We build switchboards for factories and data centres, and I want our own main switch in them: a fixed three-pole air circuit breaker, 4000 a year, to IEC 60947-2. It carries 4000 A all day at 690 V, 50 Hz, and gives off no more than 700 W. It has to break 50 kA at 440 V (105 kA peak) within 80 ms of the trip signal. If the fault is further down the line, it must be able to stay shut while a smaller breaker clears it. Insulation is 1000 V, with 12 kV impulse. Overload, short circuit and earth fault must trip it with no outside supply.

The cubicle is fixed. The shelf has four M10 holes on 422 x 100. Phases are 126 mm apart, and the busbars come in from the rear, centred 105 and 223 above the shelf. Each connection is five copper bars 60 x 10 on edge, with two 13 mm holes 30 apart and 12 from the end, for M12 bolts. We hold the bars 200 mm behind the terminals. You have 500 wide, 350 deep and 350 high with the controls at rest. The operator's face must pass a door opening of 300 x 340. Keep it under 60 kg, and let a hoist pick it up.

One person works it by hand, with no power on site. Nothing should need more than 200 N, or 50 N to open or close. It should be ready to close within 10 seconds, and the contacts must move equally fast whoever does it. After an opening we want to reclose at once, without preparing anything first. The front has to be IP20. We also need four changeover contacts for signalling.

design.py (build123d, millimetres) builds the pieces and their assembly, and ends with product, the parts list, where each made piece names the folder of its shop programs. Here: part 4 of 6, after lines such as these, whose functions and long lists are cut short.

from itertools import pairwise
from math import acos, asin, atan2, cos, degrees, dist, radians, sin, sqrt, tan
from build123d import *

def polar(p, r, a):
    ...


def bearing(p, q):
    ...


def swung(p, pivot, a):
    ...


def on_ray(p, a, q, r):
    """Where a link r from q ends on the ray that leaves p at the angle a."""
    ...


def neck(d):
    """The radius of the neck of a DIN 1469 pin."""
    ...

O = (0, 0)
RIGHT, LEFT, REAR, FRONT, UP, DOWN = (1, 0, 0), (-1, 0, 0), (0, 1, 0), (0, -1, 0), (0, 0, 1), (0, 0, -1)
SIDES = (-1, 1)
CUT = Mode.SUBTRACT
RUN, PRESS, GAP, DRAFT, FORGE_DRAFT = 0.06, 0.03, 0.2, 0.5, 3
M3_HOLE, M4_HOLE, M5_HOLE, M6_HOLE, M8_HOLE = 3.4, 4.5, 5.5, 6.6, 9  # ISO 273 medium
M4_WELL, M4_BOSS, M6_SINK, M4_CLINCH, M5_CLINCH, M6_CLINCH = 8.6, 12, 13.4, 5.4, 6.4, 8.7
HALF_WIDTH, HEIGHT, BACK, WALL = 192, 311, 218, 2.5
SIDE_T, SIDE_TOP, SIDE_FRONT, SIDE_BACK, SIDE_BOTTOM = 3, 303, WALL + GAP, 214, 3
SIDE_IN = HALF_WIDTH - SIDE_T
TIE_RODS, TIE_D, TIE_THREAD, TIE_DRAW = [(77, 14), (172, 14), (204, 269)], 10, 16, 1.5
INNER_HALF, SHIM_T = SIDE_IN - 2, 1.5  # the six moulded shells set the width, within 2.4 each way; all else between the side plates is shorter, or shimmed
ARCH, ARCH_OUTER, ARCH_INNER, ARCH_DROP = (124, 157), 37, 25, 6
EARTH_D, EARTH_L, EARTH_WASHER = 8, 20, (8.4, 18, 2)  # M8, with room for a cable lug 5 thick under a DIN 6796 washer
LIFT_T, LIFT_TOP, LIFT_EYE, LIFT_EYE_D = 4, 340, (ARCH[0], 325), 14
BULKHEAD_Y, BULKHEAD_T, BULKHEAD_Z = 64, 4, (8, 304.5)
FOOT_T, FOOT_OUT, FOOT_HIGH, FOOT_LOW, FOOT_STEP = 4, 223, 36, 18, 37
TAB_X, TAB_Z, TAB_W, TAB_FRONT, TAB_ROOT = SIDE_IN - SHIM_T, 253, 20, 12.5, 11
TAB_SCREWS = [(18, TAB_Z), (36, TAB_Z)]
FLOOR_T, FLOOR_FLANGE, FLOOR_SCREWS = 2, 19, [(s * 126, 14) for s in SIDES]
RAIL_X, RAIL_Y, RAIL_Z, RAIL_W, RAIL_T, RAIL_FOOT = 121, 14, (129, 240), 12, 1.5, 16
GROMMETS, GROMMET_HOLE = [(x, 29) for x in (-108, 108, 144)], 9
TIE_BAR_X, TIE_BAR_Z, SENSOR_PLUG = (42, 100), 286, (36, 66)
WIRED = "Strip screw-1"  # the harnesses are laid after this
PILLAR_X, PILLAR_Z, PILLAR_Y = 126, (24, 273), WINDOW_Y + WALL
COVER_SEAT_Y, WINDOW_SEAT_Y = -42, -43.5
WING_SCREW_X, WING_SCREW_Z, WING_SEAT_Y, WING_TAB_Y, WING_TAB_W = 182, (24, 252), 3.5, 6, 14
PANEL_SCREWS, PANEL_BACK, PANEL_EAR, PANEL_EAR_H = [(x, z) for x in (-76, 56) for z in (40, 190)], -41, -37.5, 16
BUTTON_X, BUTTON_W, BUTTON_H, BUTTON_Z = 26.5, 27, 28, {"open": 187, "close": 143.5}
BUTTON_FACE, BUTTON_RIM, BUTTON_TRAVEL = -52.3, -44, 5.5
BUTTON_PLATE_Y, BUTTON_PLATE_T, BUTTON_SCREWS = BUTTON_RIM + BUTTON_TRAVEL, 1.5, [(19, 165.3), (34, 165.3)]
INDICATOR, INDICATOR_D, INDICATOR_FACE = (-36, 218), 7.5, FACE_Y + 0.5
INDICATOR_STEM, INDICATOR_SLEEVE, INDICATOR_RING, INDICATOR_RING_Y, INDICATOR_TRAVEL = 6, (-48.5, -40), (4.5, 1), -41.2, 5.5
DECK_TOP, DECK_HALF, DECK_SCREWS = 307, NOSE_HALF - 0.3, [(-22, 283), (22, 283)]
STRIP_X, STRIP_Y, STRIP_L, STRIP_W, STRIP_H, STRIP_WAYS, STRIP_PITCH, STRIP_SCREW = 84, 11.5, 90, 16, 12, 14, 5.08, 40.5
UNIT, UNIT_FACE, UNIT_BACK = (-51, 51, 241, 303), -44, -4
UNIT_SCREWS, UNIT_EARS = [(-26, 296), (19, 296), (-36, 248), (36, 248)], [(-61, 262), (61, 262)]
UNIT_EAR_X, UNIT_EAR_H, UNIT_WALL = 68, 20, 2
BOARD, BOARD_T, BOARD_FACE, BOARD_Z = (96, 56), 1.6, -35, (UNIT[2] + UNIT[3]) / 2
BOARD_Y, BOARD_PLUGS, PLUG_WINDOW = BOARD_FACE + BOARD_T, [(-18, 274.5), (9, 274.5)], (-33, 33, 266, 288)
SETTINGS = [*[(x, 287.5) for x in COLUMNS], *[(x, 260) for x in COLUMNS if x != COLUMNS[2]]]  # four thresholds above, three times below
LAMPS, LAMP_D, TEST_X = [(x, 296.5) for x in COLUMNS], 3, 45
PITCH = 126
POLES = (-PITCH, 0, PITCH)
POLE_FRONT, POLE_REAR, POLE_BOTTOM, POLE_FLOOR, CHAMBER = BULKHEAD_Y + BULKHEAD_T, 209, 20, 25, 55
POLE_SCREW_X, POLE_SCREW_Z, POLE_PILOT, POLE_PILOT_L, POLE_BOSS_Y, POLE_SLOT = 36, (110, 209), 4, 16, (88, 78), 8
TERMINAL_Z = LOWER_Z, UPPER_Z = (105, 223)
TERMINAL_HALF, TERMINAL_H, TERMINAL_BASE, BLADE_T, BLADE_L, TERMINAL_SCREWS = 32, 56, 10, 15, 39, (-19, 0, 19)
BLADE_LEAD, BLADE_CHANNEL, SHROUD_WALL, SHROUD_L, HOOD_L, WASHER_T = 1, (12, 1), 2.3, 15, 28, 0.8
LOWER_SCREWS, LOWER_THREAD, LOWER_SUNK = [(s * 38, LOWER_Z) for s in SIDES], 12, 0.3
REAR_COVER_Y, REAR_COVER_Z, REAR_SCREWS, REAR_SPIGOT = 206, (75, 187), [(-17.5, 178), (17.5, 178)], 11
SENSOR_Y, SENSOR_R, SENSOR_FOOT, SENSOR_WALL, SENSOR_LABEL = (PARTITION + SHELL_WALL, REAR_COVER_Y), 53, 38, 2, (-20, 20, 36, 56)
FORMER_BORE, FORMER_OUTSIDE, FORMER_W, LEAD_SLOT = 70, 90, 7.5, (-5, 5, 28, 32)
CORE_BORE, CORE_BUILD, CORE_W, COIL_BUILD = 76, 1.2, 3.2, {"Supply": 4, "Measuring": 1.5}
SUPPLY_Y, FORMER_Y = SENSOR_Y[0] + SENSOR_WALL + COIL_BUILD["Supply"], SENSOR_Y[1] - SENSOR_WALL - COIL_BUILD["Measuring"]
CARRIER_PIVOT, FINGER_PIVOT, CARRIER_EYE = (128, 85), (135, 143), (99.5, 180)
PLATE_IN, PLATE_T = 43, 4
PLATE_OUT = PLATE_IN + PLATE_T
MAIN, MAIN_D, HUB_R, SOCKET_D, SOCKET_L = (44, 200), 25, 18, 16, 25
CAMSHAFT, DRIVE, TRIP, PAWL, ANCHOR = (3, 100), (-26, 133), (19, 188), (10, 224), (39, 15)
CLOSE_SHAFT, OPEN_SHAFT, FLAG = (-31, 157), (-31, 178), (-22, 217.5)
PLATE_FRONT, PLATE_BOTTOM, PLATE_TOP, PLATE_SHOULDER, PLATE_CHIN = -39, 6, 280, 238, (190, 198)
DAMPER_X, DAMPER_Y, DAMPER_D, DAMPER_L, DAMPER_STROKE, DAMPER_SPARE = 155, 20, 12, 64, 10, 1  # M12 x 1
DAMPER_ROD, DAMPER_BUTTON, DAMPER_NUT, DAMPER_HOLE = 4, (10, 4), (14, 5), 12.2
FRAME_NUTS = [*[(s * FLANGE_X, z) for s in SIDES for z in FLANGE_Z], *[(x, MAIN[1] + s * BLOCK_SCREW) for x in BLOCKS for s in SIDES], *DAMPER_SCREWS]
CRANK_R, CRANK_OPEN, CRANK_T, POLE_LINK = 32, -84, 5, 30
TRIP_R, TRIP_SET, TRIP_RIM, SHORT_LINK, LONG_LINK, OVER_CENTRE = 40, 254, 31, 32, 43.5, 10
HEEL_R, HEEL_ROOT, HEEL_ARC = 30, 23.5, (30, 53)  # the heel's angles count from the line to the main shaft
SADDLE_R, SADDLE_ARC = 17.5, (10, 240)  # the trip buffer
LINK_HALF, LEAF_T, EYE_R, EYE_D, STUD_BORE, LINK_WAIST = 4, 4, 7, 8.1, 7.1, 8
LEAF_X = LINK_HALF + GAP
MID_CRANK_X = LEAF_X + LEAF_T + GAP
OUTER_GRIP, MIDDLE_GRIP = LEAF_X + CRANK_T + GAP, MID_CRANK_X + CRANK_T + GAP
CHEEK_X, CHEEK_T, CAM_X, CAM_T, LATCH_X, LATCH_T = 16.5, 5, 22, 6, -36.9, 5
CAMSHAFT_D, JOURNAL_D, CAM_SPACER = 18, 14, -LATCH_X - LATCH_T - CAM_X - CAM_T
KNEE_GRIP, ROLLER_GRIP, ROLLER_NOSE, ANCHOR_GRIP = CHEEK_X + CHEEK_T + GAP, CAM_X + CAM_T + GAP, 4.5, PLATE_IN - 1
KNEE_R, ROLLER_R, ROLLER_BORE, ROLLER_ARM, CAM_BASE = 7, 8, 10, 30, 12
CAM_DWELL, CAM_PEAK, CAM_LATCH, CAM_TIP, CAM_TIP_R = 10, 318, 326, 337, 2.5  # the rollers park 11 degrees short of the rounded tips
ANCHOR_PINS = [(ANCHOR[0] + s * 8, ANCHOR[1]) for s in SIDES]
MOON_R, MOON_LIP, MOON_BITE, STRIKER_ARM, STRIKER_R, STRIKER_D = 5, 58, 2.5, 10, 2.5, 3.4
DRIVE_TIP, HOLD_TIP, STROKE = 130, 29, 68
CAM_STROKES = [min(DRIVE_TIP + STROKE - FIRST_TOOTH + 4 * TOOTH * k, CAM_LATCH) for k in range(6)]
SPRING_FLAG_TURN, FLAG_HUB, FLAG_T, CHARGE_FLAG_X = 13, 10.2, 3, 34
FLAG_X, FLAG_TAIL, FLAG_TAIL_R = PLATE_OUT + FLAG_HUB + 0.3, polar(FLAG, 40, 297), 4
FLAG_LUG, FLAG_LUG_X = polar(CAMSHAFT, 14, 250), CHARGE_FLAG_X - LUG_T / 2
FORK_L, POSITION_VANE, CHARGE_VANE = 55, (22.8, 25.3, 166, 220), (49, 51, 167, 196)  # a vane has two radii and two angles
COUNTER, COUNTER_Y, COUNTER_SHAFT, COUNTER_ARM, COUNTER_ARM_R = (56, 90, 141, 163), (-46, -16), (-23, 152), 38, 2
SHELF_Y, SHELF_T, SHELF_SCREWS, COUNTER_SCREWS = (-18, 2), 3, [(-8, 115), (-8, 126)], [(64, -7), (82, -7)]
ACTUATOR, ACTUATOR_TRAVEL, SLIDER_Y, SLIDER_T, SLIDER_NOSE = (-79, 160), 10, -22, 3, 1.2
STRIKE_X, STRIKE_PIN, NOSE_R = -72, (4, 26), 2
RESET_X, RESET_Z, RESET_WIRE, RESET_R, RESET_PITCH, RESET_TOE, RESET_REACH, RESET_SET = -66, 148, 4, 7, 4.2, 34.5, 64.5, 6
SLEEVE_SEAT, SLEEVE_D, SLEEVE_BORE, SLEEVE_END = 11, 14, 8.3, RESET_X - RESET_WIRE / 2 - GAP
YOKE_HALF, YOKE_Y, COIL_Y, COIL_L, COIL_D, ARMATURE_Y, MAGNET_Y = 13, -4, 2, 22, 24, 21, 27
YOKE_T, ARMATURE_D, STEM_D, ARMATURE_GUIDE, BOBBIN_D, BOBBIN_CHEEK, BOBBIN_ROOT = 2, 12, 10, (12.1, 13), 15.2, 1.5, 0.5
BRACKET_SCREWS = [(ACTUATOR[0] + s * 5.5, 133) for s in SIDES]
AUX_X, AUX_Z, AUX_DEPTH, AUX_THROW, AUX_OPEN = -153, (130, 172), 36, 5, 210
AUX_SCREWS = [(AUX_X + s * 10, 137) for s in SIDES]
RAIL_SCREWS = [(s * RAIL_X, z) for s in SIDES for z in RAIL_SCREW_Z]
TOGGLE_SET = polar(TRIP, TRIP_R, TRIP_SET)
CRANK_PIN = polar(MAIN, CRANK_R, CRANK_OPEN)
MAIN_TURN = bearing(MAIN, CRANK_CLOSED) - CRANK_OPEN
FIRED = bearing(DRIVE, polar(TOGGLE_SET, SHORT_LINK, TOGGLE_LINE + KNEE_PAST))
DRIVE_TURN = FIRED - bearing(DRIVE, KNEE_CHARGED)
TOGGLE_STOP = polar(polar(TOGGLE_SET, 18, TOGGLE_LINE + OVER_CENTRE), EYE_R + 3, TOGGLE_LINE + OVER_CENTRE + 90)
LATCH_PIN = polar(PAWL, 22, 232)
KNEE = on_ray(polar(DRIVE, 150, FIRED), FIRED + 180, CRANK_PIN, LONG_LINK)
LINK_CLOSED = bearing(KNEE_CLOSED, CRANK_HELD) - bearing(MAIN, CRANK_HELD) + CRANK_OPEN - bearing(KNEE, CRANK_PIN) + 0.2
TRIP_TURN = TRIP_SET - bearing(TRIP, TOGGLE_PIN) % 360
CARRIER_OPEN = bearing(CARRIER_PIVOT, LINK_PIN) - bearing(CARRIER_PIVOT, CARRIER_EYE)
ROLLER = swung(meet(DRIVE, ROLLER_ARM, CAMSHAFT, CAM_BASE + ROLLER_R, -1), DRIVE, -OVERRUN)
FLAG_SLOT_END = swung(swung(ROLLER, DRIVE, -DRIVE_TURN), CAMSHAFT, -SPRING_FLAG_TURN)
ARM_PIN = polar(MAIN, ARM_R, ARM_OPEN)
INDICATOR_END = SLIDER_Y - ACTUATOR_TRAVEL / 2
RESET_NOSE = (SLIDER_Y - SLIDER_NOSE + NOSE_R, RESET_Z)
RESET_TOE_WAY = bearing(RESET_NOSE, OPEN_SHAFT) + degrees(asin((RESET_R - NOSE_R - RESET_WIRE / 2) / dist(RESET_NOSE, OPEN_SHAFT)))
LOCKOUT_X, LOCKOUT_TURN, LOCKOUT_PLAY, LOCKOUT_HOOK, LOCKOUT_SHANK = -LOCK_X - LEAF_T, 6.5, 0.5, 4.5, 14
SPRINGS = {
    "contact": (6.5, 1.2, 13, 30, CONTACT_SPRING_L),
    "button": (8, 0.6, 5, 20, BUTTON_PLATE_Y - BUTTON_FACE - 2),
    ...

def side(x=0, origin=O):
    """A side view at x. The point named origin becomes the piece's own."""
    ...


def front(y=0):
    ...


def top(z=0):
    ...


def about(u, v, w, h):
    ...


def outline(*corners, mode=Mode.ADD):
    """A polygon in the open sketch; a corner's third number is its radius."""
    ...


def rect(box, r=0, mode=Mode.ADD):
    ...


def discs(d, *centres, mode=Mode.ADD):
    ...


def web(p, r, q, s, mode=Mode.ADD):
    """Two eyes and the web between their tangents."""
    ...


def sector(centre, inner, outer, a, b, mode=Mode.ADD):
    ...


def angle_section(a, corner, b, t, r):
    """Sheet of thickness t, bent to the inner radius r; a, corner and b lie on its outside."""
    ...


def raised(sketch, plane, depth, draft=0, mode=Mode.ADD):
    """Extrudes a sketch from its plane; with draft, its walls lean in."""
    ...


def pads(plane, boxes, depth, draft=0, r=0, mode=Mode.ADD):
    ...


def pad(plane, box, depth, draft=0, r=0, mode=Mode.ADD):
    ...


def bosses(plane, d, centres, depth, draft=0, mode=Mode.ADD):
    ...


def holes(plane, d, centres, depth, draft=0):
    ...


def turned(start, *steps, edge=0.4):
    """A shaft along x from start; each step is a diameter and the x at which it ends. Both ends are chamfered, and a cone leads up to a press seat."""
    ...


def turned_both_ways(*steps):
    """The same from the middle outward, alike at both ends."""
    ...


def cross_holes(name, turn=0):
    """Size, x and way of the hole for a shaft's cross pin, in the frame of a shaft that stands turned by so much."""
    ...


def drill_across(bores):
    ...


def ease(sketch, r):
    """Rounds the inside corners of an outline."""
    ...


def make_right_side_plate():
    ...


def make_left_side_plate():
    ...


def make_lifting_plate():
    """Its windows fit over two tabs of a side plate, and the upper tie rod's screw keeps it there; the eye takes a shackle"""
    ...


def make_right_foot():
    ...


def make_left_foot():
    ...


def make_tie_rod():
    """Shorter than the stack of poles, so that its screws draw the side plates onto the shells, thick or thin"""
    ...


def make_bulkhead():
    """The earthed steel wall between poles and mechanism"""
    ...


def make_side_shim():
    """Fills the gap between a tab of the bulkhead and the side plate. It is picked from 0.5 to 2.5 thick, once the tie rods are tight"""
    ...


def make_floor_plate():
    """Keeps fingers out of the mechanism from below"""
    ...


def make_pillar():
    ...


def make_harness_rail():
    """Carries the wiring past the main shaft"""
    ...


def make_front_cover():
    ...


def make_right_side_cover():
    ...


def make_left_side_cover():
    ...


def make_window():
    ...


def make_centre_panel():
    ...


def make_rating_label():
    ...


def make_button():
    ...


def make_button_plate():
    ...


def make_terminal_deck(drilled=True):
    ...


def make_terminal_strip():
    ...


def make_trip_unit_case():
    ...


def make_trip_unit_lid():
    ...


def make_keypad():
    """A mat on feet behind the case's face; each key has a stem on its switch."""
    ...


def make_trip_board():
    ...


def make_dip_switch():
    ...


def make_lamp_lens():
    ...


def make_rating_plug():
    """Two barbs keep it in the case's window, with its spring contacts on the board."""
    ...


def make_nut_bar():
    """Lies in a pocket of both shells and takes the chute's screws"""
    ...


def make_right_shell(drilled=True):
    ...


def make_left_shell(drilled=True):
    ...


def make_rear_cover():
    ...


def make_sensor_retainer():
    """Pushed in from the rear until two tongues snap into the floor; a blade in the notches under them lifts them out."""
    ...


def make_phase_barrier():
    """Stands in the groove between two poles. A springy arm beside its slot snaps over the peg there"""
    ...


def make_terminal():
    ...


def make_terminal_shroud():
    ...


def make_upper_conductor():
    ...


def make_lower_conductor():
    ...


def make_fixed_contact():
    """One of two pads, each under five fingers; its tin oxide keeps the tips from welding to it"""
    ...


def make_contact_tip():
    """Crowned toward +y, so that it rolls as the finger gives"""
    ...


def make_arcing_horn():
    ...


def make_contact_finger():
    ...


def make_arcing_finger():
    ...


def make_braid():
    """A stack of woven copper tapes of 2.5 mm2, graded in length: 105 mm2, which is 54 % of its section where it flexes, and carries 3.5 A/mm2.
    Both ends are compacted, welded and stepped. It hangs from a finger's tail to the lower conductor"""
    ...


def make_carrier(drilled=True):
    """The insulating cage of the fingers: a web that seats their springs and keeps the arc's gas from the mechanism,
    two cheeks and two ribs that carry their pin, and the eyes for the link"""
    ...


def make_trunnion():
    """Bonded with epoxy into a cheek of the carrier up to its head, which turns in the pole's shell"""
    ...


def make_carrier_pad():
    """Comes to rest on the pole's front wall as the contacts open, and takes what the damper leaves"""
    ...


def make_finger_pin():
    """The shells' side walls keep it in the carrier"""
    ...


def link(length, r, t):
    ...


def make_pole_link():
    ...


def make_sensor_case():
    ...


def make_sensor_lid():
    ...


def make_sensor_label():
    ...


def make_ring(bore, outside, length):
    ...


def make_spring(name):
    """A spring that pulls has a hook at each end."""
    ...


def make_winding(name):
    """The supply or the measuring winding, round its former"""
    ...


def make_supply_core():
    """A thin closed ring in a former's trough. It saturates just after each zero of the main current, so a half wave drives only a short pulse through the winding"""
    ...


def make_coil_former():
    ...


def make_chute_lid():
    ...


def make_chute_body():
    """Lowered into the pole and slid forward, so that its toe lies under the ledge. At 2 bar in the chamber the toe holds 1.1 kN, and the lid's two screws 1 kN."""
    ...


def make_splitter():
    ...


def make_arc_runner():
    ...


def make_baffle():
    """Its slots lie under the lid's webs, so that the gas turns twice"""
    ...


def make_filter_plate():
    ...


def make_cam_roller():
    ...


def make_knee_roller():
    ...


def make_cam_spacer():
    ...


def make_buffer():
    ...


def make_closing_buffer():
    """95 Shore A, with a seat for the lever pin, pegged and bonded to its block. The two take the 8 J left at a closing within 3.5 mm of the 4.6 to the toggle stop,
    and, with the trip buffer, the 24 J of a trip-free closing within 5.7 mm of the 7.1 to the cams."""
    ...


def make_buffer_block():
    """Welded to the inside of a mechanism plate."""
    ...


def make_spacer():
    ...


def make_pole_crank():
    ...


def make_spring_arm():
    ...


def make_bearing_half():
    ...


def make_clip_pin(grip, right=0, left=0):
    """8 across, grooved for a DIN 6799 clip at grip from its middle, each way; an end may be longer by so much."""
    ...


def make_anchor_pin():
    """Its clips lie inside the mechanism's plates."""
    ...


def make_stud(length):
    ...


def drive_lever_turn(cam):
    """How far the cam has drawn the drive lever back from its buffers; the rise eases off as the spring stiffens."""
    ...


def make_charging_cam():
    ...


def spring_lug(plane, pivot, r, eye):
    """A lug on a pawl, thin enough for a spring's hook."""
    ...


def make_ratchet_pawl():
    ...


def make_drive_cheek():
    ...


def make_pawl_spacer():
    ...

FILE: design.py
def make_trip_lever():
    """Drawn latched. The face of its notch leans 18 degrees, so that the load throws the opening pawl out. Tripped, its heel lies on the trip buffer."""
    lean, saddle = bearing(PAWL, LATCH_PIN) + 18, swung(MAIN, TRIP, TRIP_TURN)
    touch = polar(LATCH_PIN, 4, lean)
    crest = on_ray(touch, lean - 90, TRIP, TRIP_RIM)
    first, last = [bearing(TRIP, saddle) + a for a in HEEL_ARC]
    with BuildPart() as p:
        with BuildSketch(side(0, TRIP)) as sketch:
            sector(TRIP, 0, TRIP_RIM, bearing(TRIP, crest), TRIP_SET)
            outline(TRIP, polar(touch, 8, lean + 90), crest, polar(TRIP, 20, 180))
            sector(TRIP, 0, HEEL_ROOT, first, bearing(TRIP, crest) + 10)
            sector(TRIP, 0, HEEL_R, first, last)
            discs(2 * SADDLE_R, saddle, mode=CUT)
            web(TRIP, 9.6, TOGGLE_SET, EYE_R)
            web(TRIP, 9, TOGGLE_STOP, 6.5)
            web(TOGGLE_SET, 6.5, TOGGLE_STOP, 6.5)
            ease(sketch, 3)
            discs(12, TRIP, mode=CUT)
            discs(6, TOGGLE_SET, mode=CUT)
            discs(5, TOGGLE_STOP, mode=CUT)
        extrude(amount=LEAF_T / 2, both=True)
    return p.part


def make_trip_spindle():
    with BuildPart() as p:
        turned_both_ways((14, LEAF_X), (12 + PRESS, LEAF_X + LEAF_T), (11.8, PLATE_IN - GAP), (10 - RUN, PLATE_OUT))
        drill_across(cross_holes("trip lever"))
    return p.part


def make_opening_pawl():
    """Drawn latched. Its broad tail stays in the half-moon until the trip lever is back."""
    r, line = dist(PAWL, OPEN_SHAFT) - MOON_BITE, bearing(PAWL, OPEN_SHAFT)
    with BuildPart() as p:
        with BuildSketch(side(0, PAWL)) as sketch:
            web(PAWL, 9, LATCH_PIN, 7.5)
            web(LATCH_PIN, 6, polar(PAWL, r - 5.2, line + 12), 5)
            sector(PAWL, r - 6, r, line + 4.3, line + 20.5)
            ease(sketch, 1)
            discs(10, PAWL, mode=CUT)
            discs(8, LATCH_PIN, mode=CUT)
        extrude(amount=LINK_HALF, both=True)
    return p.part


def make_pawl_spindle():
    with BuildPart() as p:
        turned_both_ways((10 + PRESS, LINK_HALF), (9.8, PLATE_IN - GAP), (8 - RUN, PLATE_OUT))
        drill_across(cross_holes("opening pawl"))
    return p.part


def make_short_link():
    return link(SHORT_LINK, EYE_R, 2 * LINK_HALF)


def make_long_link():
    """Its waist clears the spring roller as the drive lever runs into its buffers."""
    with BuildPart() as p:
        with BuildSketch(side()) as sketch:
            discs(2 * EYE_R, O, (LONG_LINK, 0))
            rect((0, LONG_LINK, -LINK_WAIST / 2, LINK_WAIST / 2))
            ease(sketch, 6)
            discs(EYE_D, O, (LONG_LINK, 0), mode=CUT)
        extrude(amount=LEAF_T / 2, both=True)
    return p.part


def make_position_flag():
    """Its fork follows the pin of the right shaft arm, and its tail works the counter."""
    outer, way = side(FLAG_X, FLAG), bearing(FLAG, ARM_PIN)
    with BuildPart() as p:
        with BuildSketch(outer):
            web(FLAG, 7, polar(FLAG, FORK_L + 1, way), 7.5)
            discs(2 * FORK_L, FLAG, mode=Mode.INTERSECT)
            sector(FLAG, 0, *POSITION_VANE[1:])
            web(polar(FLAG, 33, way), FLAG_TAIL_R, FLAG_TAIL, FLAG_TAIL_R)
            web(polar(ARM_PIN, -2, way), 4.1, polar(FLAG, FORK_L, way), 4.1, CUT)
        extrude(amount=-FLAG_T)
        with BuildSketch(outer.offset(-FLAG_T)) as vane:
            sector(FLAG, *POSITION_VANE)
        raised(vane.sketch, outer.offset(-FLAG_T), BUTTON_X - BUTTON_W / 2 - 1 - outer.origin.X + FLAG_T, 0.7)
        bosses(outer, 12, [FLAG], -FLAG_HUB, 1)
        holes(outer, STUD_BORE, [FLAG], -FLAG_HUB, -DRAFT)
    return p.part


def make_charge_flag():
    """A spring holds it on the roller pin of the drive lever, and its hub keeps the right cam on its seat."""
    parting, way = side(CHARGE_FLAG_X, CAMSHAFT), bearing(ROLLER, FLAG_SLOT_END)
    with BuildPart() as p:
        with BuildSketch(parting):
            sector(CAMSHAFT, 0, CHARGE_VANE[1], 145, 200)
            web(CAMSHAFT, 9, polar(CAMSHAFT, 24, 172), 11)
            upper = [polar(polar(q, 4, way - 90), run, way) for q, run in ((ROLLER, -6), (FLAG_SLOT_END, 7))]
            outline(*[(*q, 2) for q in (*upper, polar(CAMSHAFT, 46, 175), polar(CAMSHAFT, 46, 190), polar(CAMSHAFT, 15, 190))], mode=CUT)
        extrude(amount=-FLAG_T)
        spring_lug(side(FLAG_LUG_X, CAMSHAFT), CAMSHAFT, 6, FLAG_LUG)
        for vane_end, hub_end in ((BUTTON_X - BUTTON_W / 2 - 1, CAM_X + CAM_T + 0.3), (BUTTON_X + BUTTON_W / 2 + 1, PLATE_IN - 2 - GAP)):
            with BuildSketch(parting) as vane:
                sector(CAMSHAFT, *CHARGE_VANE)
            raised(vane.sketch, parting, vane_end - CHARGE_FLAG_X, 0.7)
            bosses(parting, 19.5, [CAMSHAFT], hub_end - CHARGE_FLAG_X, 1)
            holes(parting, JOURNAL_D + GAP, [CAMSHAFT], hub_end - CHARGE_FLAG_X, -DRAFT)
    return p.part


def make_counter_bracket():
    with BuildPart() as p:
        with BuildSketch(front(SHELF_Y[1])):
            angle_section((PLATE_OUT, SHELF_SCREWS[0][1] - 6), (PLATE_OUT, COUNTER[2]), (COUNTER[1], COUNTER[2]), SHELF_T, SHELF_T)
        extrude(amount=SHELF_Y[1] - SHELF_Y[0])
        holes(side(PLATE_OUT), M4_HOLE, SHELF_SCREWS, SHELF_T)
        holes(top(COUNTER[2]), 3, COUNTER_SCREWS, -SHELF_T)  # M3
    return p.part

# Trip actuator: a magnet holds the armature with 90 N against its spring's 40 N, until 240 ampere-turns in the coil divert the flux.
# Where the half-moon lets go, the spring, less the indicator's drag, gives the opening shaft 450 N mm; the latch needs 90 to 250, and up to 310 with 50 kA flowing

def make_actuator_yoke():
    with BuildPart() as p:
        with BuildSketch(side()):
            for s in SIDES:
                angle_section((YOKE_Y - 3, s * (YOKE_HALF + YOKE_T)), (MAGNET_Y + 6, s * (YOKE_HALF + YOKE_T)), (MAGNET_Y + 6, 0), YOKE_T, YOKE_T)
        extrude(amount=YOKE_HALF, both=True)
        holes(top(-20), M3_HOLE, [(0, YOKE_Y + 3)], 40)
    return p.part


def make_actuator_bracket():
    with BuildPart() as p:
        with BuildSketch(side()):
            angle_section((COIL_Y + 2, -YOKE_HALF - YOKE_T), (BULKHEAD_Y, -YOKE_HALF - YOKE_T), (BULKHEAD_Y, -34), YOKE_T, YOKE_T)
        extrude(amount=YOKE_HALF, both=True)
        holes(front(BULKHEAD_Y), M4_HOLE, [(x - ACTUATOR[0], z - ACTUATOR[1]) for x, z in BRACKET_SCREWS], 2)
    return p.part


def make_actuator_end_plate():
    with BuildPart() as p:
        pad(front(COIL_Y), about(0, 0, 2 * YOKE_HALF, 2 * YOKE_HALF), COIL_Y - YOKE_Y)
        holes(front(COIL_Y), STEM_D + 0.1, [O], COIL_Y - YOKE_Y)
        for s in SIDES:
            holes(top(s * YOKE_HALF), 3, [(0, YOKE_Y + 3)], -s * 6)  # M3
    return p.part


def make_flux_diverter():
    with BuildPart() as p:
        turned(ARMATURE_Y, (STEM_D + 0.4, ARMATURE_Y + 1.5), (ARMATURE_D, COIL_Y + COIL_L), (2 * YOKE_HALF - 1, MAGNET_Y), edge=0.2)
    return p.part


def make_armature():
    with BuildPart() as p:
        turned(SLIDER_Y + SLIDER_T, (STEM_D, COIL_Y + ACTUATOR_TRAVEL), (ARMATURE_D, ARMATURE_Y), edge=0.2)
        holes(side(SLIDER_Y + SLIDER_T), 4, [O], 8)  # M4
    return p.part


def make_bobbin():
    rim, barrel = YOKE_HALF - 0.5, BOBBIN_D / 2
    with BuildPart() as p:
        with BuildSketch(Plane.XZ):
            outline(O, (rim, 0), (rim, BOBBIN_CHEEK - GAP), (barrel, BOBBIN_CHEEK, BOBBIN_ROOT), (barrel, COIL_L - BOBBIN_CHEEK, BOBBIN_ROOT),
                    (rim, COIL_L - BOBBIN_CHEEK + GAP), (rim, COIL_L), (0, COIL_L))
        revolve(axis=Axis.Z)
        holes(top(COIL_L), ARMATURE_GUIDE[1] + 0.1, [O], -COIL_L, -DRAFT)
    return p.part


def make_trip_coil():
    with BuildPart() as p:
        with BuildSketch(Plane.XZ):
            rect((BOBBIN_D / 2, COIL_D / 2, 0, COIL_L - 2 * BOBBIN_CHEEK), BOBBIN_ROOT)
        revolve(axis=Axis.Z)
    return p.part


def make_trip_slider():
    """One nose strikes the opening shaft's pin close to the armature's axis; the other, on a thick foot, takes the reset lever's toe.
    Its arm pushes the fault indicator out, and a tongue beside the yoke keeps it upright."""
    (x, z), (u, v), face, rear = ACTUATOR, INDICATOR, front(SLIDER_Y), front(SLIDER_Y + SLIDER_T)
    tongue, tab, sole = x - YOKE_HALF - GAP, RESET_X + 3, RESET_Z - NOSE_R - GAP
    foot = [(tongue - WALL, z - 11, 1), (x, sole, 3), (tab, sole)]
    with BuildPart() as p:
        with BuildSketch(face):
            outline(*foot, (tab, z - 7, 1), (STRIKE_X + 4, z + 4, 1), (x + 3.5, z + 4, 1), (x + 3.5, z + 8, 1), (x - 1, z + 12, 2),
                    (x - 1, v - 6, 4), (u + 6, v - 6, 2), (u + 6, v + 6, 2), (tongue - WALL, v + 6, 6))
            discs(M4_HOLE, ACTUATOR, mode=CUT)
        extrude(amount=-SLIDER_T)
        with BuildSketch(rear) as cup:
            outline(*foot, (tab, z - 8), (x - 1, z - 8), (x - 1, z + 4), (tongue - WALL, z + 4))
            discs(SPRINGS["actuator"][0] + 1, ACTUATOR, mode=CUT)
        raised(cup.sketch, rear, -2, 1)
        with BuildSketch(face) as rib:
            outline((x - 12, z - 5), (x - 10, z - 5), (x - 10, v - 1), (LOCKOUT_X - 2, v - 1), (LOCKOUT_X - 2, v + 1), (x - 12, v + 1))
        raised(rib.sketch, face, 5, 1)
        pad(rear, (tongue - WALL, tongue, z - 8, z + 8), SLIDER_Y + SLIDER_T - YOKE_Y - ACTUATOR_TRAVEL - 2, DRAFT)
        for middle, level in ((STRIKE_X, z), (RESET_X, RESET_Z)):
            bosses(side(middle - 2.5), 2 * NOSE_R, [(RESET_NOSE[0], level)], 5)
    return p.part


def reset_way(shaft):
    """The way of the reset lever's long leg, which lies on the left shaft arm's pin, at this turn of the main shaft."""
    pin = swung(ARM_PIN, MAIN, shaft)
    return bearing(OPEN_SHAFT, pin) + degrees(asin((4 + RESET_WIRE / 2 - RESET_R) / dist(OPEN_SHAFT, pin)))


def reset_room(shaft):
    """How far the reset lever's toe then lets the trip slider out."""
    turn = reset_way(shaft) - reset_way(0)
    y, z = swung(RESET_NOSE, OPEN_SHAFT, turn)
    return RESET_NOSE[0] - y - (RESET_Z - z) / tan(radians(RESET_TOE_WAY + turn))


def reset_turns():
    return 1 + (RESET_TOE_WAY - reset_way(0)) / 360


def make_reset_lever():
    """Spring wire, coiled once round its sleeve. As the breaker opens, its toe pushes the armature back onto the magnet;
    it is bent RESET_SET degrees further than it sits, so that it has 3 mm of overtravel and ends by pressing with 90 N."""
    coil = Plane(side(RESET_X).origin, x_dir=way(RESET_TOE_WAY + 90), z_dir=RIGHT)
    rise = RESET_PITCH * reset_turns()
    with BuildPart() as p:
        with BuildLine() as path:
            turns = Helix(RESET_PITCH, rise, RESET_R, lefthand=True)
            for end, length in ((0, -RESET_TOE), (1, RESET_REACH)):
                Line(turns @ end, turns @ end + Vector((turns % end).X, (turns % end).Y).normalized() * length)
        wire = path.wire().moved(coil.location)
        with BuildSketch(Plane(wire @ 0, z_dir=wire % 0)):
            Circle(RESET_WIRE / 2)
        sweep(path=wire, transition=Transition.TRANSFORMED)
    return p.part


def make_reset_sleeve():
    """Pressed into the left plate, where it is the opening shaft's bearing; it keeps the reset lever's load off that shaft."""
    shoulder = RESET_X + RESET_PITCH * reset_turns() + RESET_WIRE / 2 + GAP
    with BuildPart() as p:
        turned(SLEEVE_END, (2 * RESET_R - RESET_WIRE - GAP, shoulder), (SLEEVE_D, -PLATE_OUT), (SLEEVE_SEAT + PRESS, -PLATE_IN), edge=0.2)
        holes(side(SLEEVE_END), 8, [O], -PLATE_IN - SLEEVE_END)
        holes(side(SLEEVE_END), SLEEVE_BORE, [O], -PLATE_OUT - 1 - SLEEVE_END)
    return p.part


def make_fault_indicator():
    """A trip pushes it out; an O-ring's drag keeps it there until it is pressed back."""
    (ledge, end), (bore, cord), ring = INDICATOR_SLEEVE, INDICATOR_RING, INDICATOR_RING_Y
    clip = end + INDICATOR_TRAVEL
    with BuildPart() as p:
        turned(INDICATOR_FACE, (INDICATOR_D, ledge), (INDICATOR_STEM, ring - 0.7 * cord), (bore + 0.1, ring + 0.7 * cord), (INDICATOR_STEM, clip), (5, clip + 0.75),
               (INDICATOR_STEM, INDICATOR_END))
        holes(side(INDICATOR_END), 2.8, [O], INDICATOR_FACE + 2 - INDICATOR_END, DRAFT)
    return p.part


# Bought parts

def make_switch_block():
    with BuildPart() as p:
        pad(front(BULKHEAD_Y), (AUX_X - 15, AUX_X + 15, *AUX_Z), AUX_DEPTH, r=1)
        holes(front(BULKHEAD_Y), M4_HOLE, AUX_SCREWS, AUX_DEPTH)
        holes(top(AUX_Z[1]), 8.1, [(AUX_X, MAIN[0])], -14)
    return p.part


def make_damper():
    """Takes the 10 J of an opening in oil, over the last 21 degrees of the main shaft, so that the contacts do not bounce back"""
    with BuildPart() as p:
        bosses(top(), DAMPER_D, [O], DAMPER_L)
        chamfer(p.edges().filter_by(GeomType.CIRCLE), 0.5)
        holes(top(), DAMPER_ROD + RUN, [O], 2 * DAMPER_STROKE + 1)
    return p.part


def make_damper_rod():
    with BuildPart() as p:
        bosses(top(), DAMPER_BUTTON[0], [O], -DAMPER_BUTTON[1])
        bosses(top(), DAMPER_ROD, [O], 2 * DAMPER_STROKE)
    return p.part


def make_counter():
    x0, x1, z0, _ = COUNTER
    with BuildPart() as p:
        pad(front(COUNTER_Y[1]), COUNTER, COUNTER_Y[1] - COUNTER_Y[0])
        pad(top(z0), (x0, x1, *SHELF_Y), 3)
        pads(front(COUNTER_Y[0]), [about((x0 + x1) / 2 + 5.5 * k, COUNTER_SHAFT[1], 4.5, 7) for k in range(-2, 3)], -1, mode=CUT)
        holes(top(z0), M3_HOLE, COUNTER_SCREWS, 3)
        holes(side(x0), 4.1, [COUNTER_SHAFT], 10)
        holes(side(x0 + 9.9), 6.5, [COUNTER_SHAFT], 2.2)
    return p.part


def make_counter_lever():
    """Its return spring keeps it on the position flag's tail."""
    lean = bearing(COUNTER_SHAFT, FLAG_TAIL) + degrees(asin((FLAG_TAIL_R + COUNTER_ARM_R) / dist(COUNTER_SHAFT, FLAG_TAIL)))
    with BuildPart() as p:
        with BuildSketch(side(COUNTER[0] - GAP)):
            discs(8, COUNTER_SHAFT)
            web(COUNTER_SHAFT, COUNTER_ARM_R, polar(COUNTER_SHAFT, COUNTER_ARM, lean), COUNTER_ARM_R)
        extrude(amount=-2)
        bosses(side(COUNTER[0] - GAP), 4, [COUNTER_SHAFT], 12)
        bosses(side(COUNTER[0] + 10), 6, [COUNTER_SHAFT], 2)
    return p.part


def make_bush():
    with BuildPart() as p:  # ISO 4379, flanged
        bosses(top(), 18, [O], PLATE_T)
        bosses(top(), 22, [O], -2)
        holes(top(-2), 14, [O], PLATE_T + 2)
    return p.part


def make_clinch_nut(d, shank, body, high):
    with BuildPart() as p:
        bosses(top(), body, [O], high)
        bosses(top(), shank, [O], -0.9)
        holes(top(high), d, [O], -high - 1)
    return p.part


def make_nut(d, flats, high, insert=0):
    with BuildPart() as p:
        with BuildSketch():
            RegularPolygon(flats / 2, 6, major_radius=False)
        extrude(amount=high)
        if insert:
            bosses(top(high), flats - 0.8, [O], insert, 20)
        holes(top(), d, [O], high + insert)
    return p.part


def make_o_ring(bore, cord):
    with BuildPart() as p:
        Torus((bore + cord) / 2, cord / 2)
    return p.part


def make_grommet():
    with BuildPart() as p:
        bosses(top(), GROMMET_HOLE + 3, [O], -1.5)
        bosses(top(), GROMMET_HOLE, [O], BULKHEAD_T)
        bosses(top(BULKHEAD_T), GROMMET_HOLE + 1.2, [O], 1.5, 30)
        holes(top(-1.5), 3.5, [O], BULKHEAD_T + 3)
    return p.part


def make_screw(d, length, head, high, kind="pan"):
    """The shank points down from the bearing face; a countersunk head lies under z = 0."""
    r, crown = head / 2, 0 if kind == "sunk" else high
    heads = {"pan": [(d / 2, 0), (r, 0), (r, high, high * 0.55)], "cap": [(d / 2, 0), (r, 0), (r, high, 0.5)],
             "button": [(d / 2, 0), (r, 0), (r, high * 0.15), (r * 0.8, high * 0.7, r * 0.5), (r * 0.45, high)], "sunk": [(d / 2, d / 2 - r), (r, 0)]}
    with BuildPart() as p:
        with BuildSketch(Plane.XZ):
            outline((0, -length), (d * 0.4, -length), (d / 2, d * 0.1 - length), *heads[kind], (0, crown))
        revolve(axis=Axis.Z)
        with BuildSketch(top(crown)):
            if kind in ("pan", "button"):  # six lobes, ISO 10664
                Circle(d * 0.43)
                with PolarLocations(d * 0.47, 6):
                    Circle(d * 0.16, mode=CUT)
            else:
                RegularPolygon(d * 0.3, 6, major_radius=False)
        extrude(amount=-high * 0.6, mode=CUT)
    return p.part


def make_pin(d, length, necked=False):
    """A plain pin, or a necked one for a spring's hook (DIN 1469)."""
    with BuildPart() as p:
        Cylinder(d / 2, length, align=(Align.CENTER, Align.CENTER, Align.MIN))
        chamfer(p.edges().filter_by(GeomType.CIRCLE), d / 20)
        if necked:
            with BuildSketch(Plane.XZ):
                web((neck(d) + d / 6, length - d / 2), d / 6, (d, length - d / 2), d / 6)
            revolve(axis=Axis.Z, mode=CUT)
    return p.part


def make_clip(groove, outside, t):
    with BuildPart() as p:
        with BuildSketch():
            discs(outside, O)
            discs(groove, O, mode=CUT)
            sector(O, 0, outside, -40, 40, CUT)
        extrude(amount=t)
    return p.part


# Places

def at(x, y, z, way=UP):
    """A piece's z axis along this way."""
    return Location(Plane((x, y, z), z_dir=way))


def leads_down(x, y, way):
    """A sensor's coil round the lower stud."""
    return Location(Plane((x, y, LOWER_Z), DOWN, way))


def across(x, p, turn=0):
    """A lever or shaft on the point p of the side view."""
    return Pos(x, *p) * Rot(turn, 0, 0)


def toward(x, p, q, skip=0):
    """A piece's z axis from p toward q in the side view."""
    return across(x, polar(p, skip, bearing(p, q)), bearing(p, q) - 90)


def hooked(name, x, p, q, behind):
    """A pulling spring from p toward q, whose hook bears so far behind p."""
    return toward(x, p, q, -behind - SPRINGS[name][1] / 2)


def posted(x, p, s, length, d=4):
    """A necked pin that points right (1) or left (-1), with its neck at x."""
    return at(x - s * (length - d / 2), *p, (s, 0, 0))


def clipped(x, p, mouth):
    """A clip with its left face at x and its mouth turned this way."""
    return Location(Plane((x, *p), x_dir=way(mouth), z_dir=RIGHT))


def way(a):
    return (0, *polar(O, 1, a))


def opened(p):
    return swung(p, CARRIER_PIVOT, CARRIER_OPEN)


def tripped(p):
    return swung(p, TRIP, -TRIP_TURN)


def n(piece, *numbers):
    return [f"{piece}-{k}" for k in numbers]


def batch(piece, count, pole=0):
    return n(piece, *range(pole * count + 1, (pole + 1) * count + 1))


def put(copies, come_from=None, travel=60):
    step = {"put": [copies] if isinstance(copies, str) else copies}
    return {**step, "from": come_from, "travel": travel} if come_from else step


def lead(copies, *moves):
    return {**put(copies), "path": [[v * length for v in direction] for direction, length in moves]}


def hinge(name, on, x, p, span=None, **more):
    return {"name": name, "type": "hinge", "on": on, "moves": name, "at": [x, *p], "axis": RIGHT, **({"range": span} if span else {}), **more}


def slide(name, on, point, axis, span, **more):
    return {"name": name, "type": "slide", "on": on, "moves": name, "at": point, "axis": axis, "range": span, **more}


def move(seconds, joints, **more):
    return {"move": joints, "seconds": seconds, **more}


def resting(shaft, drawn_back):
    """The linkage with its knee on the drive lever, at these turns of main shaft and lever."""
    pin, edge = swung(CRANK_PIN, MAIN, shaft), FIRED - drawn_back
    knee = on_ray(polar(DRIVE, 150, edge), edge + 180, pin, LONG_LINK)
    return {"main shaft": shaft, "long link": bearing(knee, pin) - shaft - bearing(KNEE, CRANK_PIN)}


def charging(start, closed):
    """Six strokes of the handle. If the breaker is open, the knee follows the drive lever down and the latch resets."""
    return [step for turn in CAM_STROKES
            for step in (move(0.2, {"handle": STROKE, "camshaft": start + turn}), move(0.15, {"handle": 0, **({} if closed else resting(0, min(max(drive_lever_turn(turn), 0), DRIVE_TURN)))}))]


def closing(end):
    return [move(0.25, {"close button": BUTTON_TRAVEL}), move(0.3, {"camshaft": end - (360 - CAM_TIP) / 2, "trip lever": TRIP_TURN, "long link": LINK_CLOSED}, steady=True),
            move(0.1, {"camshaft": end}, steady=True), move(0.25, {"close button": 0})]


def falling():
    return [resting(MAIN_TURN * k / 6, -0.25 if k else 0) for k in range(5, -1, -1)]


def opening():
    """By the button, with the closing spring charged."""
    return [move(0.25, {"open button": BUTTON_TRAVEL}), *[move(0.07, pose, steady=True) for pose in (*falling(), resting(0, DRIVE_TURN))], move(0.25, {"open button": 0})]


def tripping():
    """The actuator fires and pushes the indicator out; the reset lever takes the armature back, and a finger the indicator."""
    half = ACTUATOR_TRAVEL / 2
    steps = [move(0.12, {"trip actuator": half + out, "fault indicator": out}, steady=True) for out in (0, half)]
    steps += [move(0.07, {**pose, "trip actuator": min(max(reset_room(pose["main shaft"]) - GAP, 0), ACTUATOR_TRAVEL)}, steady=True) for pose in falling()]
    return [*steps, move(0.5, {"fault indicator": 0})]


def spring(copy, x, first, p, second, q):
    return {"copy": copy, "from": [first, [x, *p]], "to": [second, [x, *q]]}


def leads(copy, point, out, row=RIGHT, by="lead", **more):
    return {"on": copy, "by": by, "at": point, "out": out, "row": row, **more}


def sensor_wires(no, ends, pins):
    """The four wires of a pole's sensor, between these pins."""
    nets = (f"S{no}", "STAR", f"M{no}", "MID")
    return [[net, a, b, f"AWG24 PTFE 600 V {colour}", amps] for net, a, b, colour, amps in zip(nets, ends, pins, ("red", "black", "white", "blue"), (0.5, 0.5, 0.1, 0.1))]


def sensor_plug(no, out, **more):
    return {"by": "JST SM 4", "at": (GROMMETS[no - 1][0], *SENSOR_PLUG), "out": out, "row": RIGHT, "keyed": "a marker sleeve with the pole's number", **more}


def sensor_leads(no, harness):
    """From the two windings through the lid, the pole's duct and a grommet to a plug in front of the bulkhead."""
    x, (u, z) = POLES[no - 1], GROMMETS[no - 1]
    ends = {winding: leads(f"{winding} winding-{no}", (x, y, LOWER_Z - FORMER_OUTSIDE / 2 - COIL_BUILD[winding]), DOWN) for winding, y in (("Supply", SUPPLY_Y + FORMER_W - 1), ("Measuring", FORMER_Y - FORMER_W / 2))}
    ends["plug"] = sensor_plug(no, DOWN, mates=f"{harness}.sensor {no}", fitted_in_place=True, after=WIRED)
    holds = {"potted": {"by": "glue", "on": f"Sensor case-{no}", "at": (x, SENSOR_Y[0] + 7, z), "along": FRONT, "after": f"@supply coil {no}"},
             "grommet": {"by": f"Grommet-{no}", "at": (u, BULKHEAD_Y + BULKHEAD_T / 2, z), "along": FRONT, "after": WIRED}}
    duct = [125, (x + (u - x) / 2, 120, z)]
    if not x:  # the middle pole's leads cross into the right pole; a bead of silicone holds them at the duct's mouth
        holds["mouth"] = {"by": "glue", "on": f"Right pole shell-{no}", "at": (45, 79, POLE_FLOOR + 2.5), "along": RIGHT, "after": f"Sensor retainer-{no}"}
        duct = [135, (10, 102, z), "mouth", 80, (u - 20, 86, z)]
    runs = [["Supply", 30, "potted"], ["Measuring", 36, "potted"], {"via": ["potted", *duct, "grommet", 45, "plug"], "cover": "sleeve"}]
    wires = sensor_wires(no, ("Supply.1", "Supply.2", "Measuring.1", "Measuring.2"), [f"plug.{k}" for k in range(1, 5)])
    return {"name": f"Sensor leads {no}", "after": f"@supply coil {no}", "ends": ends, "holds": holds, "runs": runs, "wires": wires}


def rail_harness(name, s, poles):
    """From the sensors' plugs up the left (-1) or right (1) rail and along the bulkhead to the trip unit."""
    k, x = 1 + (s > 0), s * (RAIL_X - 5)
    ends = {"plug": {"board": "Trip board-1", "ref": f"J{k}"}, **{f"sensor {no}": sensor_plug(no, UP, mates=f"Sensor leads {no}.plug") for no in poles}}
    holds = {tie: {"tie": f"Harness rail-{k}", "at": (x, RAIL_Y - 2.5, z), "along": UP} for tie, z in (("foot", RAIL_Z[0] + 20), ("head", RAIL_Z[1] - 18))}
    holds |= {tie: {"tie": "Bulkhead-1", "at": (s * u, BULKHEAD_Y - 3, TIE_BAR_Z), "along": RIGHT} for tie, u in zip(("inner", "outer"), TIE_BAR_X)}
    runs = [{"via": [f"sensor {no}", 90, "foot"], "cover": "twisted"} for no in poles]
    runs += [{"via": ["foot", 75, "head", 100, (x, 18, RAIL_Z[1] + 8), (x, 55, 272), "outer", 59, "inner", 140, (s * 12, 48, PLATE_TOP), (s * 30, 20, PLATE_TOP), "plug"], "cover": "braid"}]
    wires = [wire for place, no in enumerate(poles) for wire in sensor_wires(no, [f"sensor {no}.{j}" for j in range(1, 5)], [f"plug.{4 * place + j}" for j in range(1, 5)])]
    return {"name": name, "after": WIRED, "ends": ends, "holds": holds, "runs": runs, "wires": wires}


if __name__ == "__main__":
    shell_l, shell_r, rear_cover, retainer, terminal, shroud = make_left_shell(), make_right_shell(), make_rear_cover(), make_sensor_retainer(), make_terminal(), make_terminal_shroud()
    upper, lower, fixed_contact, horn, tip = make_upper_conductor(), make_lower_conductor(), make_fixed_contact(), make_arcing_horn(), make_contact_tip()
    main_finger, arcing_finger, carrier, finger_pin, pole_link = make_contact_finger(), make_arcing_finger(), make_carrier(), make_finger_pin(), make_pole_link()
    sensor_case, sensor_lid, sensor_label, lamp_lens, dip_switch = make_sensor_case(), make_sensor_lid(), make_sensor_label(), make_lamp_lens(), make_dip_switch()
    supply_core, supply_winding, measuring_winding, coil_former = make_supply_core(), make_winding("Supply"), make_winding("Measuring"), make_coil_former()
    chute_lid, chute_body, splitter, runner, baffle, filter_plate = make_chute_lid(), make_chute_body(), make_splitter(), make_arc_runner(), make_baffle(), make_filter_plate()
    tie_rod, pillar, spacer, button, strip = make_tie_rod(), make_pillar(), make_spacer(), make_button(), make_terminal_strip()
    pole_crank, spring_arm, bearing_half = make_pole_crank(), make_spring_arm(), make_bearing_half()
    cam, cheek, trip_lever, long_link = make_charging_cam(), make_drive_cheek(), make_trip_lever(), make_long_link()
    pawl, pawl_stud, long_stud, bush = make_ratchet_pawl(), make_stud(LEAF_T + 0.5), make_stud(FLAG_HUB + 0.5), make_bush()
    rail, nut_bar, grommet, m6_nut, m5_nut = make_harness_rail(), make_nut_bar(), make_grommet(), make_clinch_nut(6, M6_CLINCH, 11, 4), make_clinch_nut(5, M5_CLINCH, 8.7, 2)
    crank_pin, anchor_pin, buffer = make_clip_pin(OUTER_GRIP), make_anchor_pin(), make_buffer()
    closing_buffer, buffer_block, damper_nut = make_closing_buffer(), make_buffer_block(), make_nut(DAMPER_D, *DAMPER_NUT)
    knee_roller, cam_roller, roller_bush, cam_spacer = make_knee_roller(), make_cam_roller(), make_ring(8, ROLLER_BORE, CAM_T), make_cam_spacer()
    contact_spring, button_spring, opening_spring, latch_spring, pawl_spring = map(make_spring, ("contact", "button", "opening", "latch", "pawl"))
    m8x25, m6x20, m6x16, m6x12, m5x10 = make_screw(8, 25, 14, 4.4, "button"), *[make_screw(6, k, 10.5, 3.3, "button") for k in (20, 16, 12)], make_screw(5, 10, 9.5, 2.75, "button")
    m6x50, m6_sunk, m4x12, m4x8, m4x6, m4x40, m3x6 = make_screw(6, 50, 10, 6, "cap"), make_screw(6, 16, M6_SINK, 3.7, "sunk"), *[make_screw(4, k, 8, 3.1) for k in (12, 8, 6, 40)], make_screw(3, 6, 5.6, 2.4)
    chute_screw, lid_screw, pole_screw, small_screw = make_screw(6, 16, 12, 4.6), make_screw(4, 25, 8, 2, "sunk"), make_screw(4.8, 19, 9.1, 4), make_screw(2.9, 9.5, 5.5, 2.4)
    washer, lock_washer, clip6 = make_ring(6.4, 12, 1.6), make_ring(8.4, 13, WASHER_T), make_clip(6, 12, 0.7)
    braid, trunnion, link_pin, grip_pin = make_braid(), make_trunnion(), make_clip_pin(MIDDLE_GRIP), make_pin(3, 14)
    post10, post16, m4_nut, carrier_pad, pawl_spacer = make_pin(4, 10, True), make_pin(4, 16, True), make_clinch_nut(4, M4_CLINCH, 7.9, 2), make_carrier_pad(), make_pawl_spacer()
    crank_xs = [x + s * ((LEAF_X if x else MID_CRANK_X) + CRANK_T / 2) for x in POLES for s in SIDES]
    clip_seats = [(-PITCH, OUTER_GRIP, CRANK_PIN, 0), (0, MIDDLE_GRIP, CRANK_PIN, 0), (PITCH, OUTER_GRIP, CRANK_PIN, 0), (0, KNEE_GRIP, KNEE, 90), (0, ROLLER_GRIP, ROLLER, 0),
                  *[(0, ANCHOR_GRIP, p, 90) for p in ANCHOR_PINS]]
    (ax, az), (ix, iz) = ACTUATOR, INDICATOR

    assembly = Compound(children=[
        Location() * make_left_side_plate(),  # Left side plate-1
        Location() * make_right_side_plate(),  # Right side plate-1
        Location() * make_left_foot(),  # Left foot-1
        Location() * make_right_foot(),  # Right foot-1
        Location() * make_bulkhead(),  # Bulkhead-1
        *[across(0, p) * tie_rod for p in TIE_RODS],  # Tie rod
        *[at(s * (HALF_WIDTH + FOOT_T), *p, (s, 0, 0)) * m6x20 for s in SIDES for p in TIE_RODS[:2]],  # Foot screw
        *[Pos(s * (HALF_WIDTH + LIFT_T / 2), 0, 0) * make_lifting_plate() for s in SIDES],  # Lifting plate
        *[at(s * (HALF_WIDTH + LIFT_T), *TIE_RODS[2], (s, 0, 0)) * m6x20 for s in SIDES],  # Tie rod screw
        *[at(s * HALF_WIDTH, *p, (s, 0, 0)) * m5x10 for s in SIDES for p in TAB_SCREWS],  # Side screw
        *[Pos(s * (TAB_X + SHIM_T / 2), 0, 0) * make_side_shim() for s in SIDES],  # Side shim
        at(HALF_WIDTH, *ARCH, RIGHT) * make_ring(*EARTH_WASHER),  # Earth washer-1
        at(SIDE_IN, *ARCH, RIGHT) * make_pin(EARTH_D, EARTH_L),  # Earth stud-1
        at(HALF_WIDTH + EARTH_WASHER[2], *ARCH, RIGHT) * make_nut(EARTH_D, 13, 6.8),  # Earth nut-1
        *[at(s * WING_SCREW_X, WING_TAB_Y + SIDE_T, z, REAR) * m4_nut for s in SIDES for z in WING_SCREW_Z],  # Side cover nut
        *[at(x + s * POLE_SCREW_X, BULKHEAD_Y, z, FRONT) * pole_screw for x in POLES for s in SIDES for z in POLE_SCREW_Z],  # Pole screw
        *[at(x, POLE_FRONT, z, REAR) * m6_nut for x, z in FRAME_NUTS],  # Frame nut
        *[at(s * PILLAR_X, POLE_FRONT, z, REAR) * m5_nut for z in PILLAR_Z for s in SIDES],  # Pillar nut
        *[at(x, BULKHEAD_Y, z, REAR) * grommet for x, z in GROMMETS],  # Grommet
        *[Pos(s * RAIL_X, 0, 0) * rail for s in SIDES],  # Harness rail
        *[at(x, BULKHEAD_Y - RAIL_T, z, FRONT) * m4x6 for x, z in RAIL_SCREWS],  # Rail screw
        Location() * make_floor_plate(),  # Floor plate-1
        *[at(x, BULKHEAD_Y - FLOOR_T, z, FRONT) * m4x6 for x, z in FLOOR_SCREWS],  # Floor screw

        Location() * make_front_cover(),  # Front cover-1
        Location() * make_left_side_cover(),  # Left side cover-1
        Location() * make_right_side_cover(),  # Right side cover-1
        Location() * make_window(),  # Window-1
        Location() * make_centre_panel(),  # Centre panel-1
        Location() * make_rating_label(),  # Rating label-1
        *[Pos(s * PILLAR_X, BULKHEAD_Y, z) * Rot(0, 0, -90) * Rot(30, 0, 0) * pillar for z in PILLAR_Z for s in SIDES],  # Pillar
        *[at(s * PILLAR_X, COVER_SEAT_Y, PILLAR_Z[0], FRONT) * m4x12 for s in SIDES],  # Cover screw
        *[at(s * PILLAR_X, WINDOW_SEAT_Y, PILLAR_Z[1], FRONT) * m4x12 for s in SIDES],  # Window screw
        *[at(s * WING_SCREW_X, WING_SEAT_Y, z, FRONT) * m4x8 for s in SIDES for z in WING_SCREW_Z],  # Side cover screw
        *[Pos(BUTTON_X, 0, z) * button for z in [BUTTON_Z["open"]]],  # Open button
        *[Pos(BUTTON_X, 0, z) * button for z in [BUTTON_Z["close"]]],  # Close button
        *[at(BUTTON_X, BUTTON_PLATE_Y, z, FRONT) * button_spring for z in BUTTON_Z.values()],  # Button spring
        Location() * make_button_plate(),  # Button plate-1
        *[at(x, BUTTON_PLATE_Y + BUTTON_PLATE_T, z, REAR) * small_screw for x, z in BUTTON_SCREWS],  # Button screw
        *[at(x, PANEL_EAR, z, REAR) * small_screw for x, z in PANEL_SCREWS],  # Panel screw

        Location() * make_terminal_deck(),  # Terminal deck-1
        *[at(x, BULKHEAD_Y - WALL, z, FRONT) * m4x8 for x, z in DECK_SCREWS],  # Deck screw
        *[Pos(s * STRIP_X, STRIP_Y, DECK_TOP - STRIP_H) * strip for s in SIDES],  # Terminal strip
        *[Pos(s * STRIP_X + t * STRIP_SCREW, STRIP_Y, DECK_TOP - STRIP_H + 3) * small_screw for s in SIDES for t in SIDES],  # Strip screw

        Location() * make_trip_unit_case(),  # Trip unit case-1
        Location() * make_trip_unit_lid(),  # Trip unit lid-1
        Location() * make_keypad(),  # Keypad-1
        Pos(0, BOARD_Y, BOARD_Z) * Rot(90, 0, 0) * make_trip_board(),  # Trip board-1
        *[Pos(x, BOARD_FACE, z) * dip_switch for x, z in SETTINGS],  # Setting switch
        *[at(x, UNIT_FACE, z, FRONT) * lamp_lens for x, z in LAMPS],  # Lamp lens
        Location() * make_rating_plug(),  # Rating plug-1
        *[at(x, BOARD_Y + 2, z, REAR) * small_screw for x, z in UNIT_SCREWS],  # Board screw
        *[at(x, UNIT_BACK - UNIT_WALL, z, FRONT) * m4x6 for x, z in UNIT_EARS],  # Trip unit screw

        *[Pos(x, 0, 0) * shell_l for x in POLES],  # Left pole shell
        *[Pos(x, 0, 0) * shell_r for x in POLES],  # Right pole shell
        *[Pos(x, 0, 0) * rear_cover for x in POLES],  # Rear cover
        *[at(x + u, POLE_REAR, z, REAR) * m6_sunk for x in POLES for u, z in REAR_SCREWS],  # Rear screw
        *[Pos(x, 0, 0) * retainer for x in POLES],  # Sensor retainer
        *[Pos(x, POLE_REAR, z) * terminal for x in POLES for z in TERMINAL_Z],  # Terminal
        *[Pos(x, POLE_REAR, z) * shroud for x in POLES for z in TERMINAL_Z],  # Terminal shroud
        *[at(x, POLE_REAR + TERMINAL_BASE, z + v, REAR) * lock_washer for x in POLES for z in TERMINAL_Z for v in TERMINAL_SCREWS],  # Terminal washer
        *[at(x, POLE_REAR + TERMINAL_BASE + WASHER_T, z + v, REAR) * m8x25 for x in POLES for z in TERMINAL_Z for v in TERMINAL_SCREWS],  # Terminal screw
        *[Pos(x, 0, 0) * nut_bar for x in POLES],  # Nut bar
        *[Pos(s * PITCH / 2, 0, 0) * make_phase_barrier() for s in SIDES],  # Phase barrier
        *[Pos(x, 0, 0) * upper for x in POLES],  # Upper conductor
        *[Pos(x, 0, 0) * lower for x in POLES],  # Lower conductor
        *[at(x + u, SENSOR_Y[0] - LOWER_SUNK, z, REAR) * m6_sunk for x in POLES for u, z in LOWER_SCREWS],  # Conductor screw
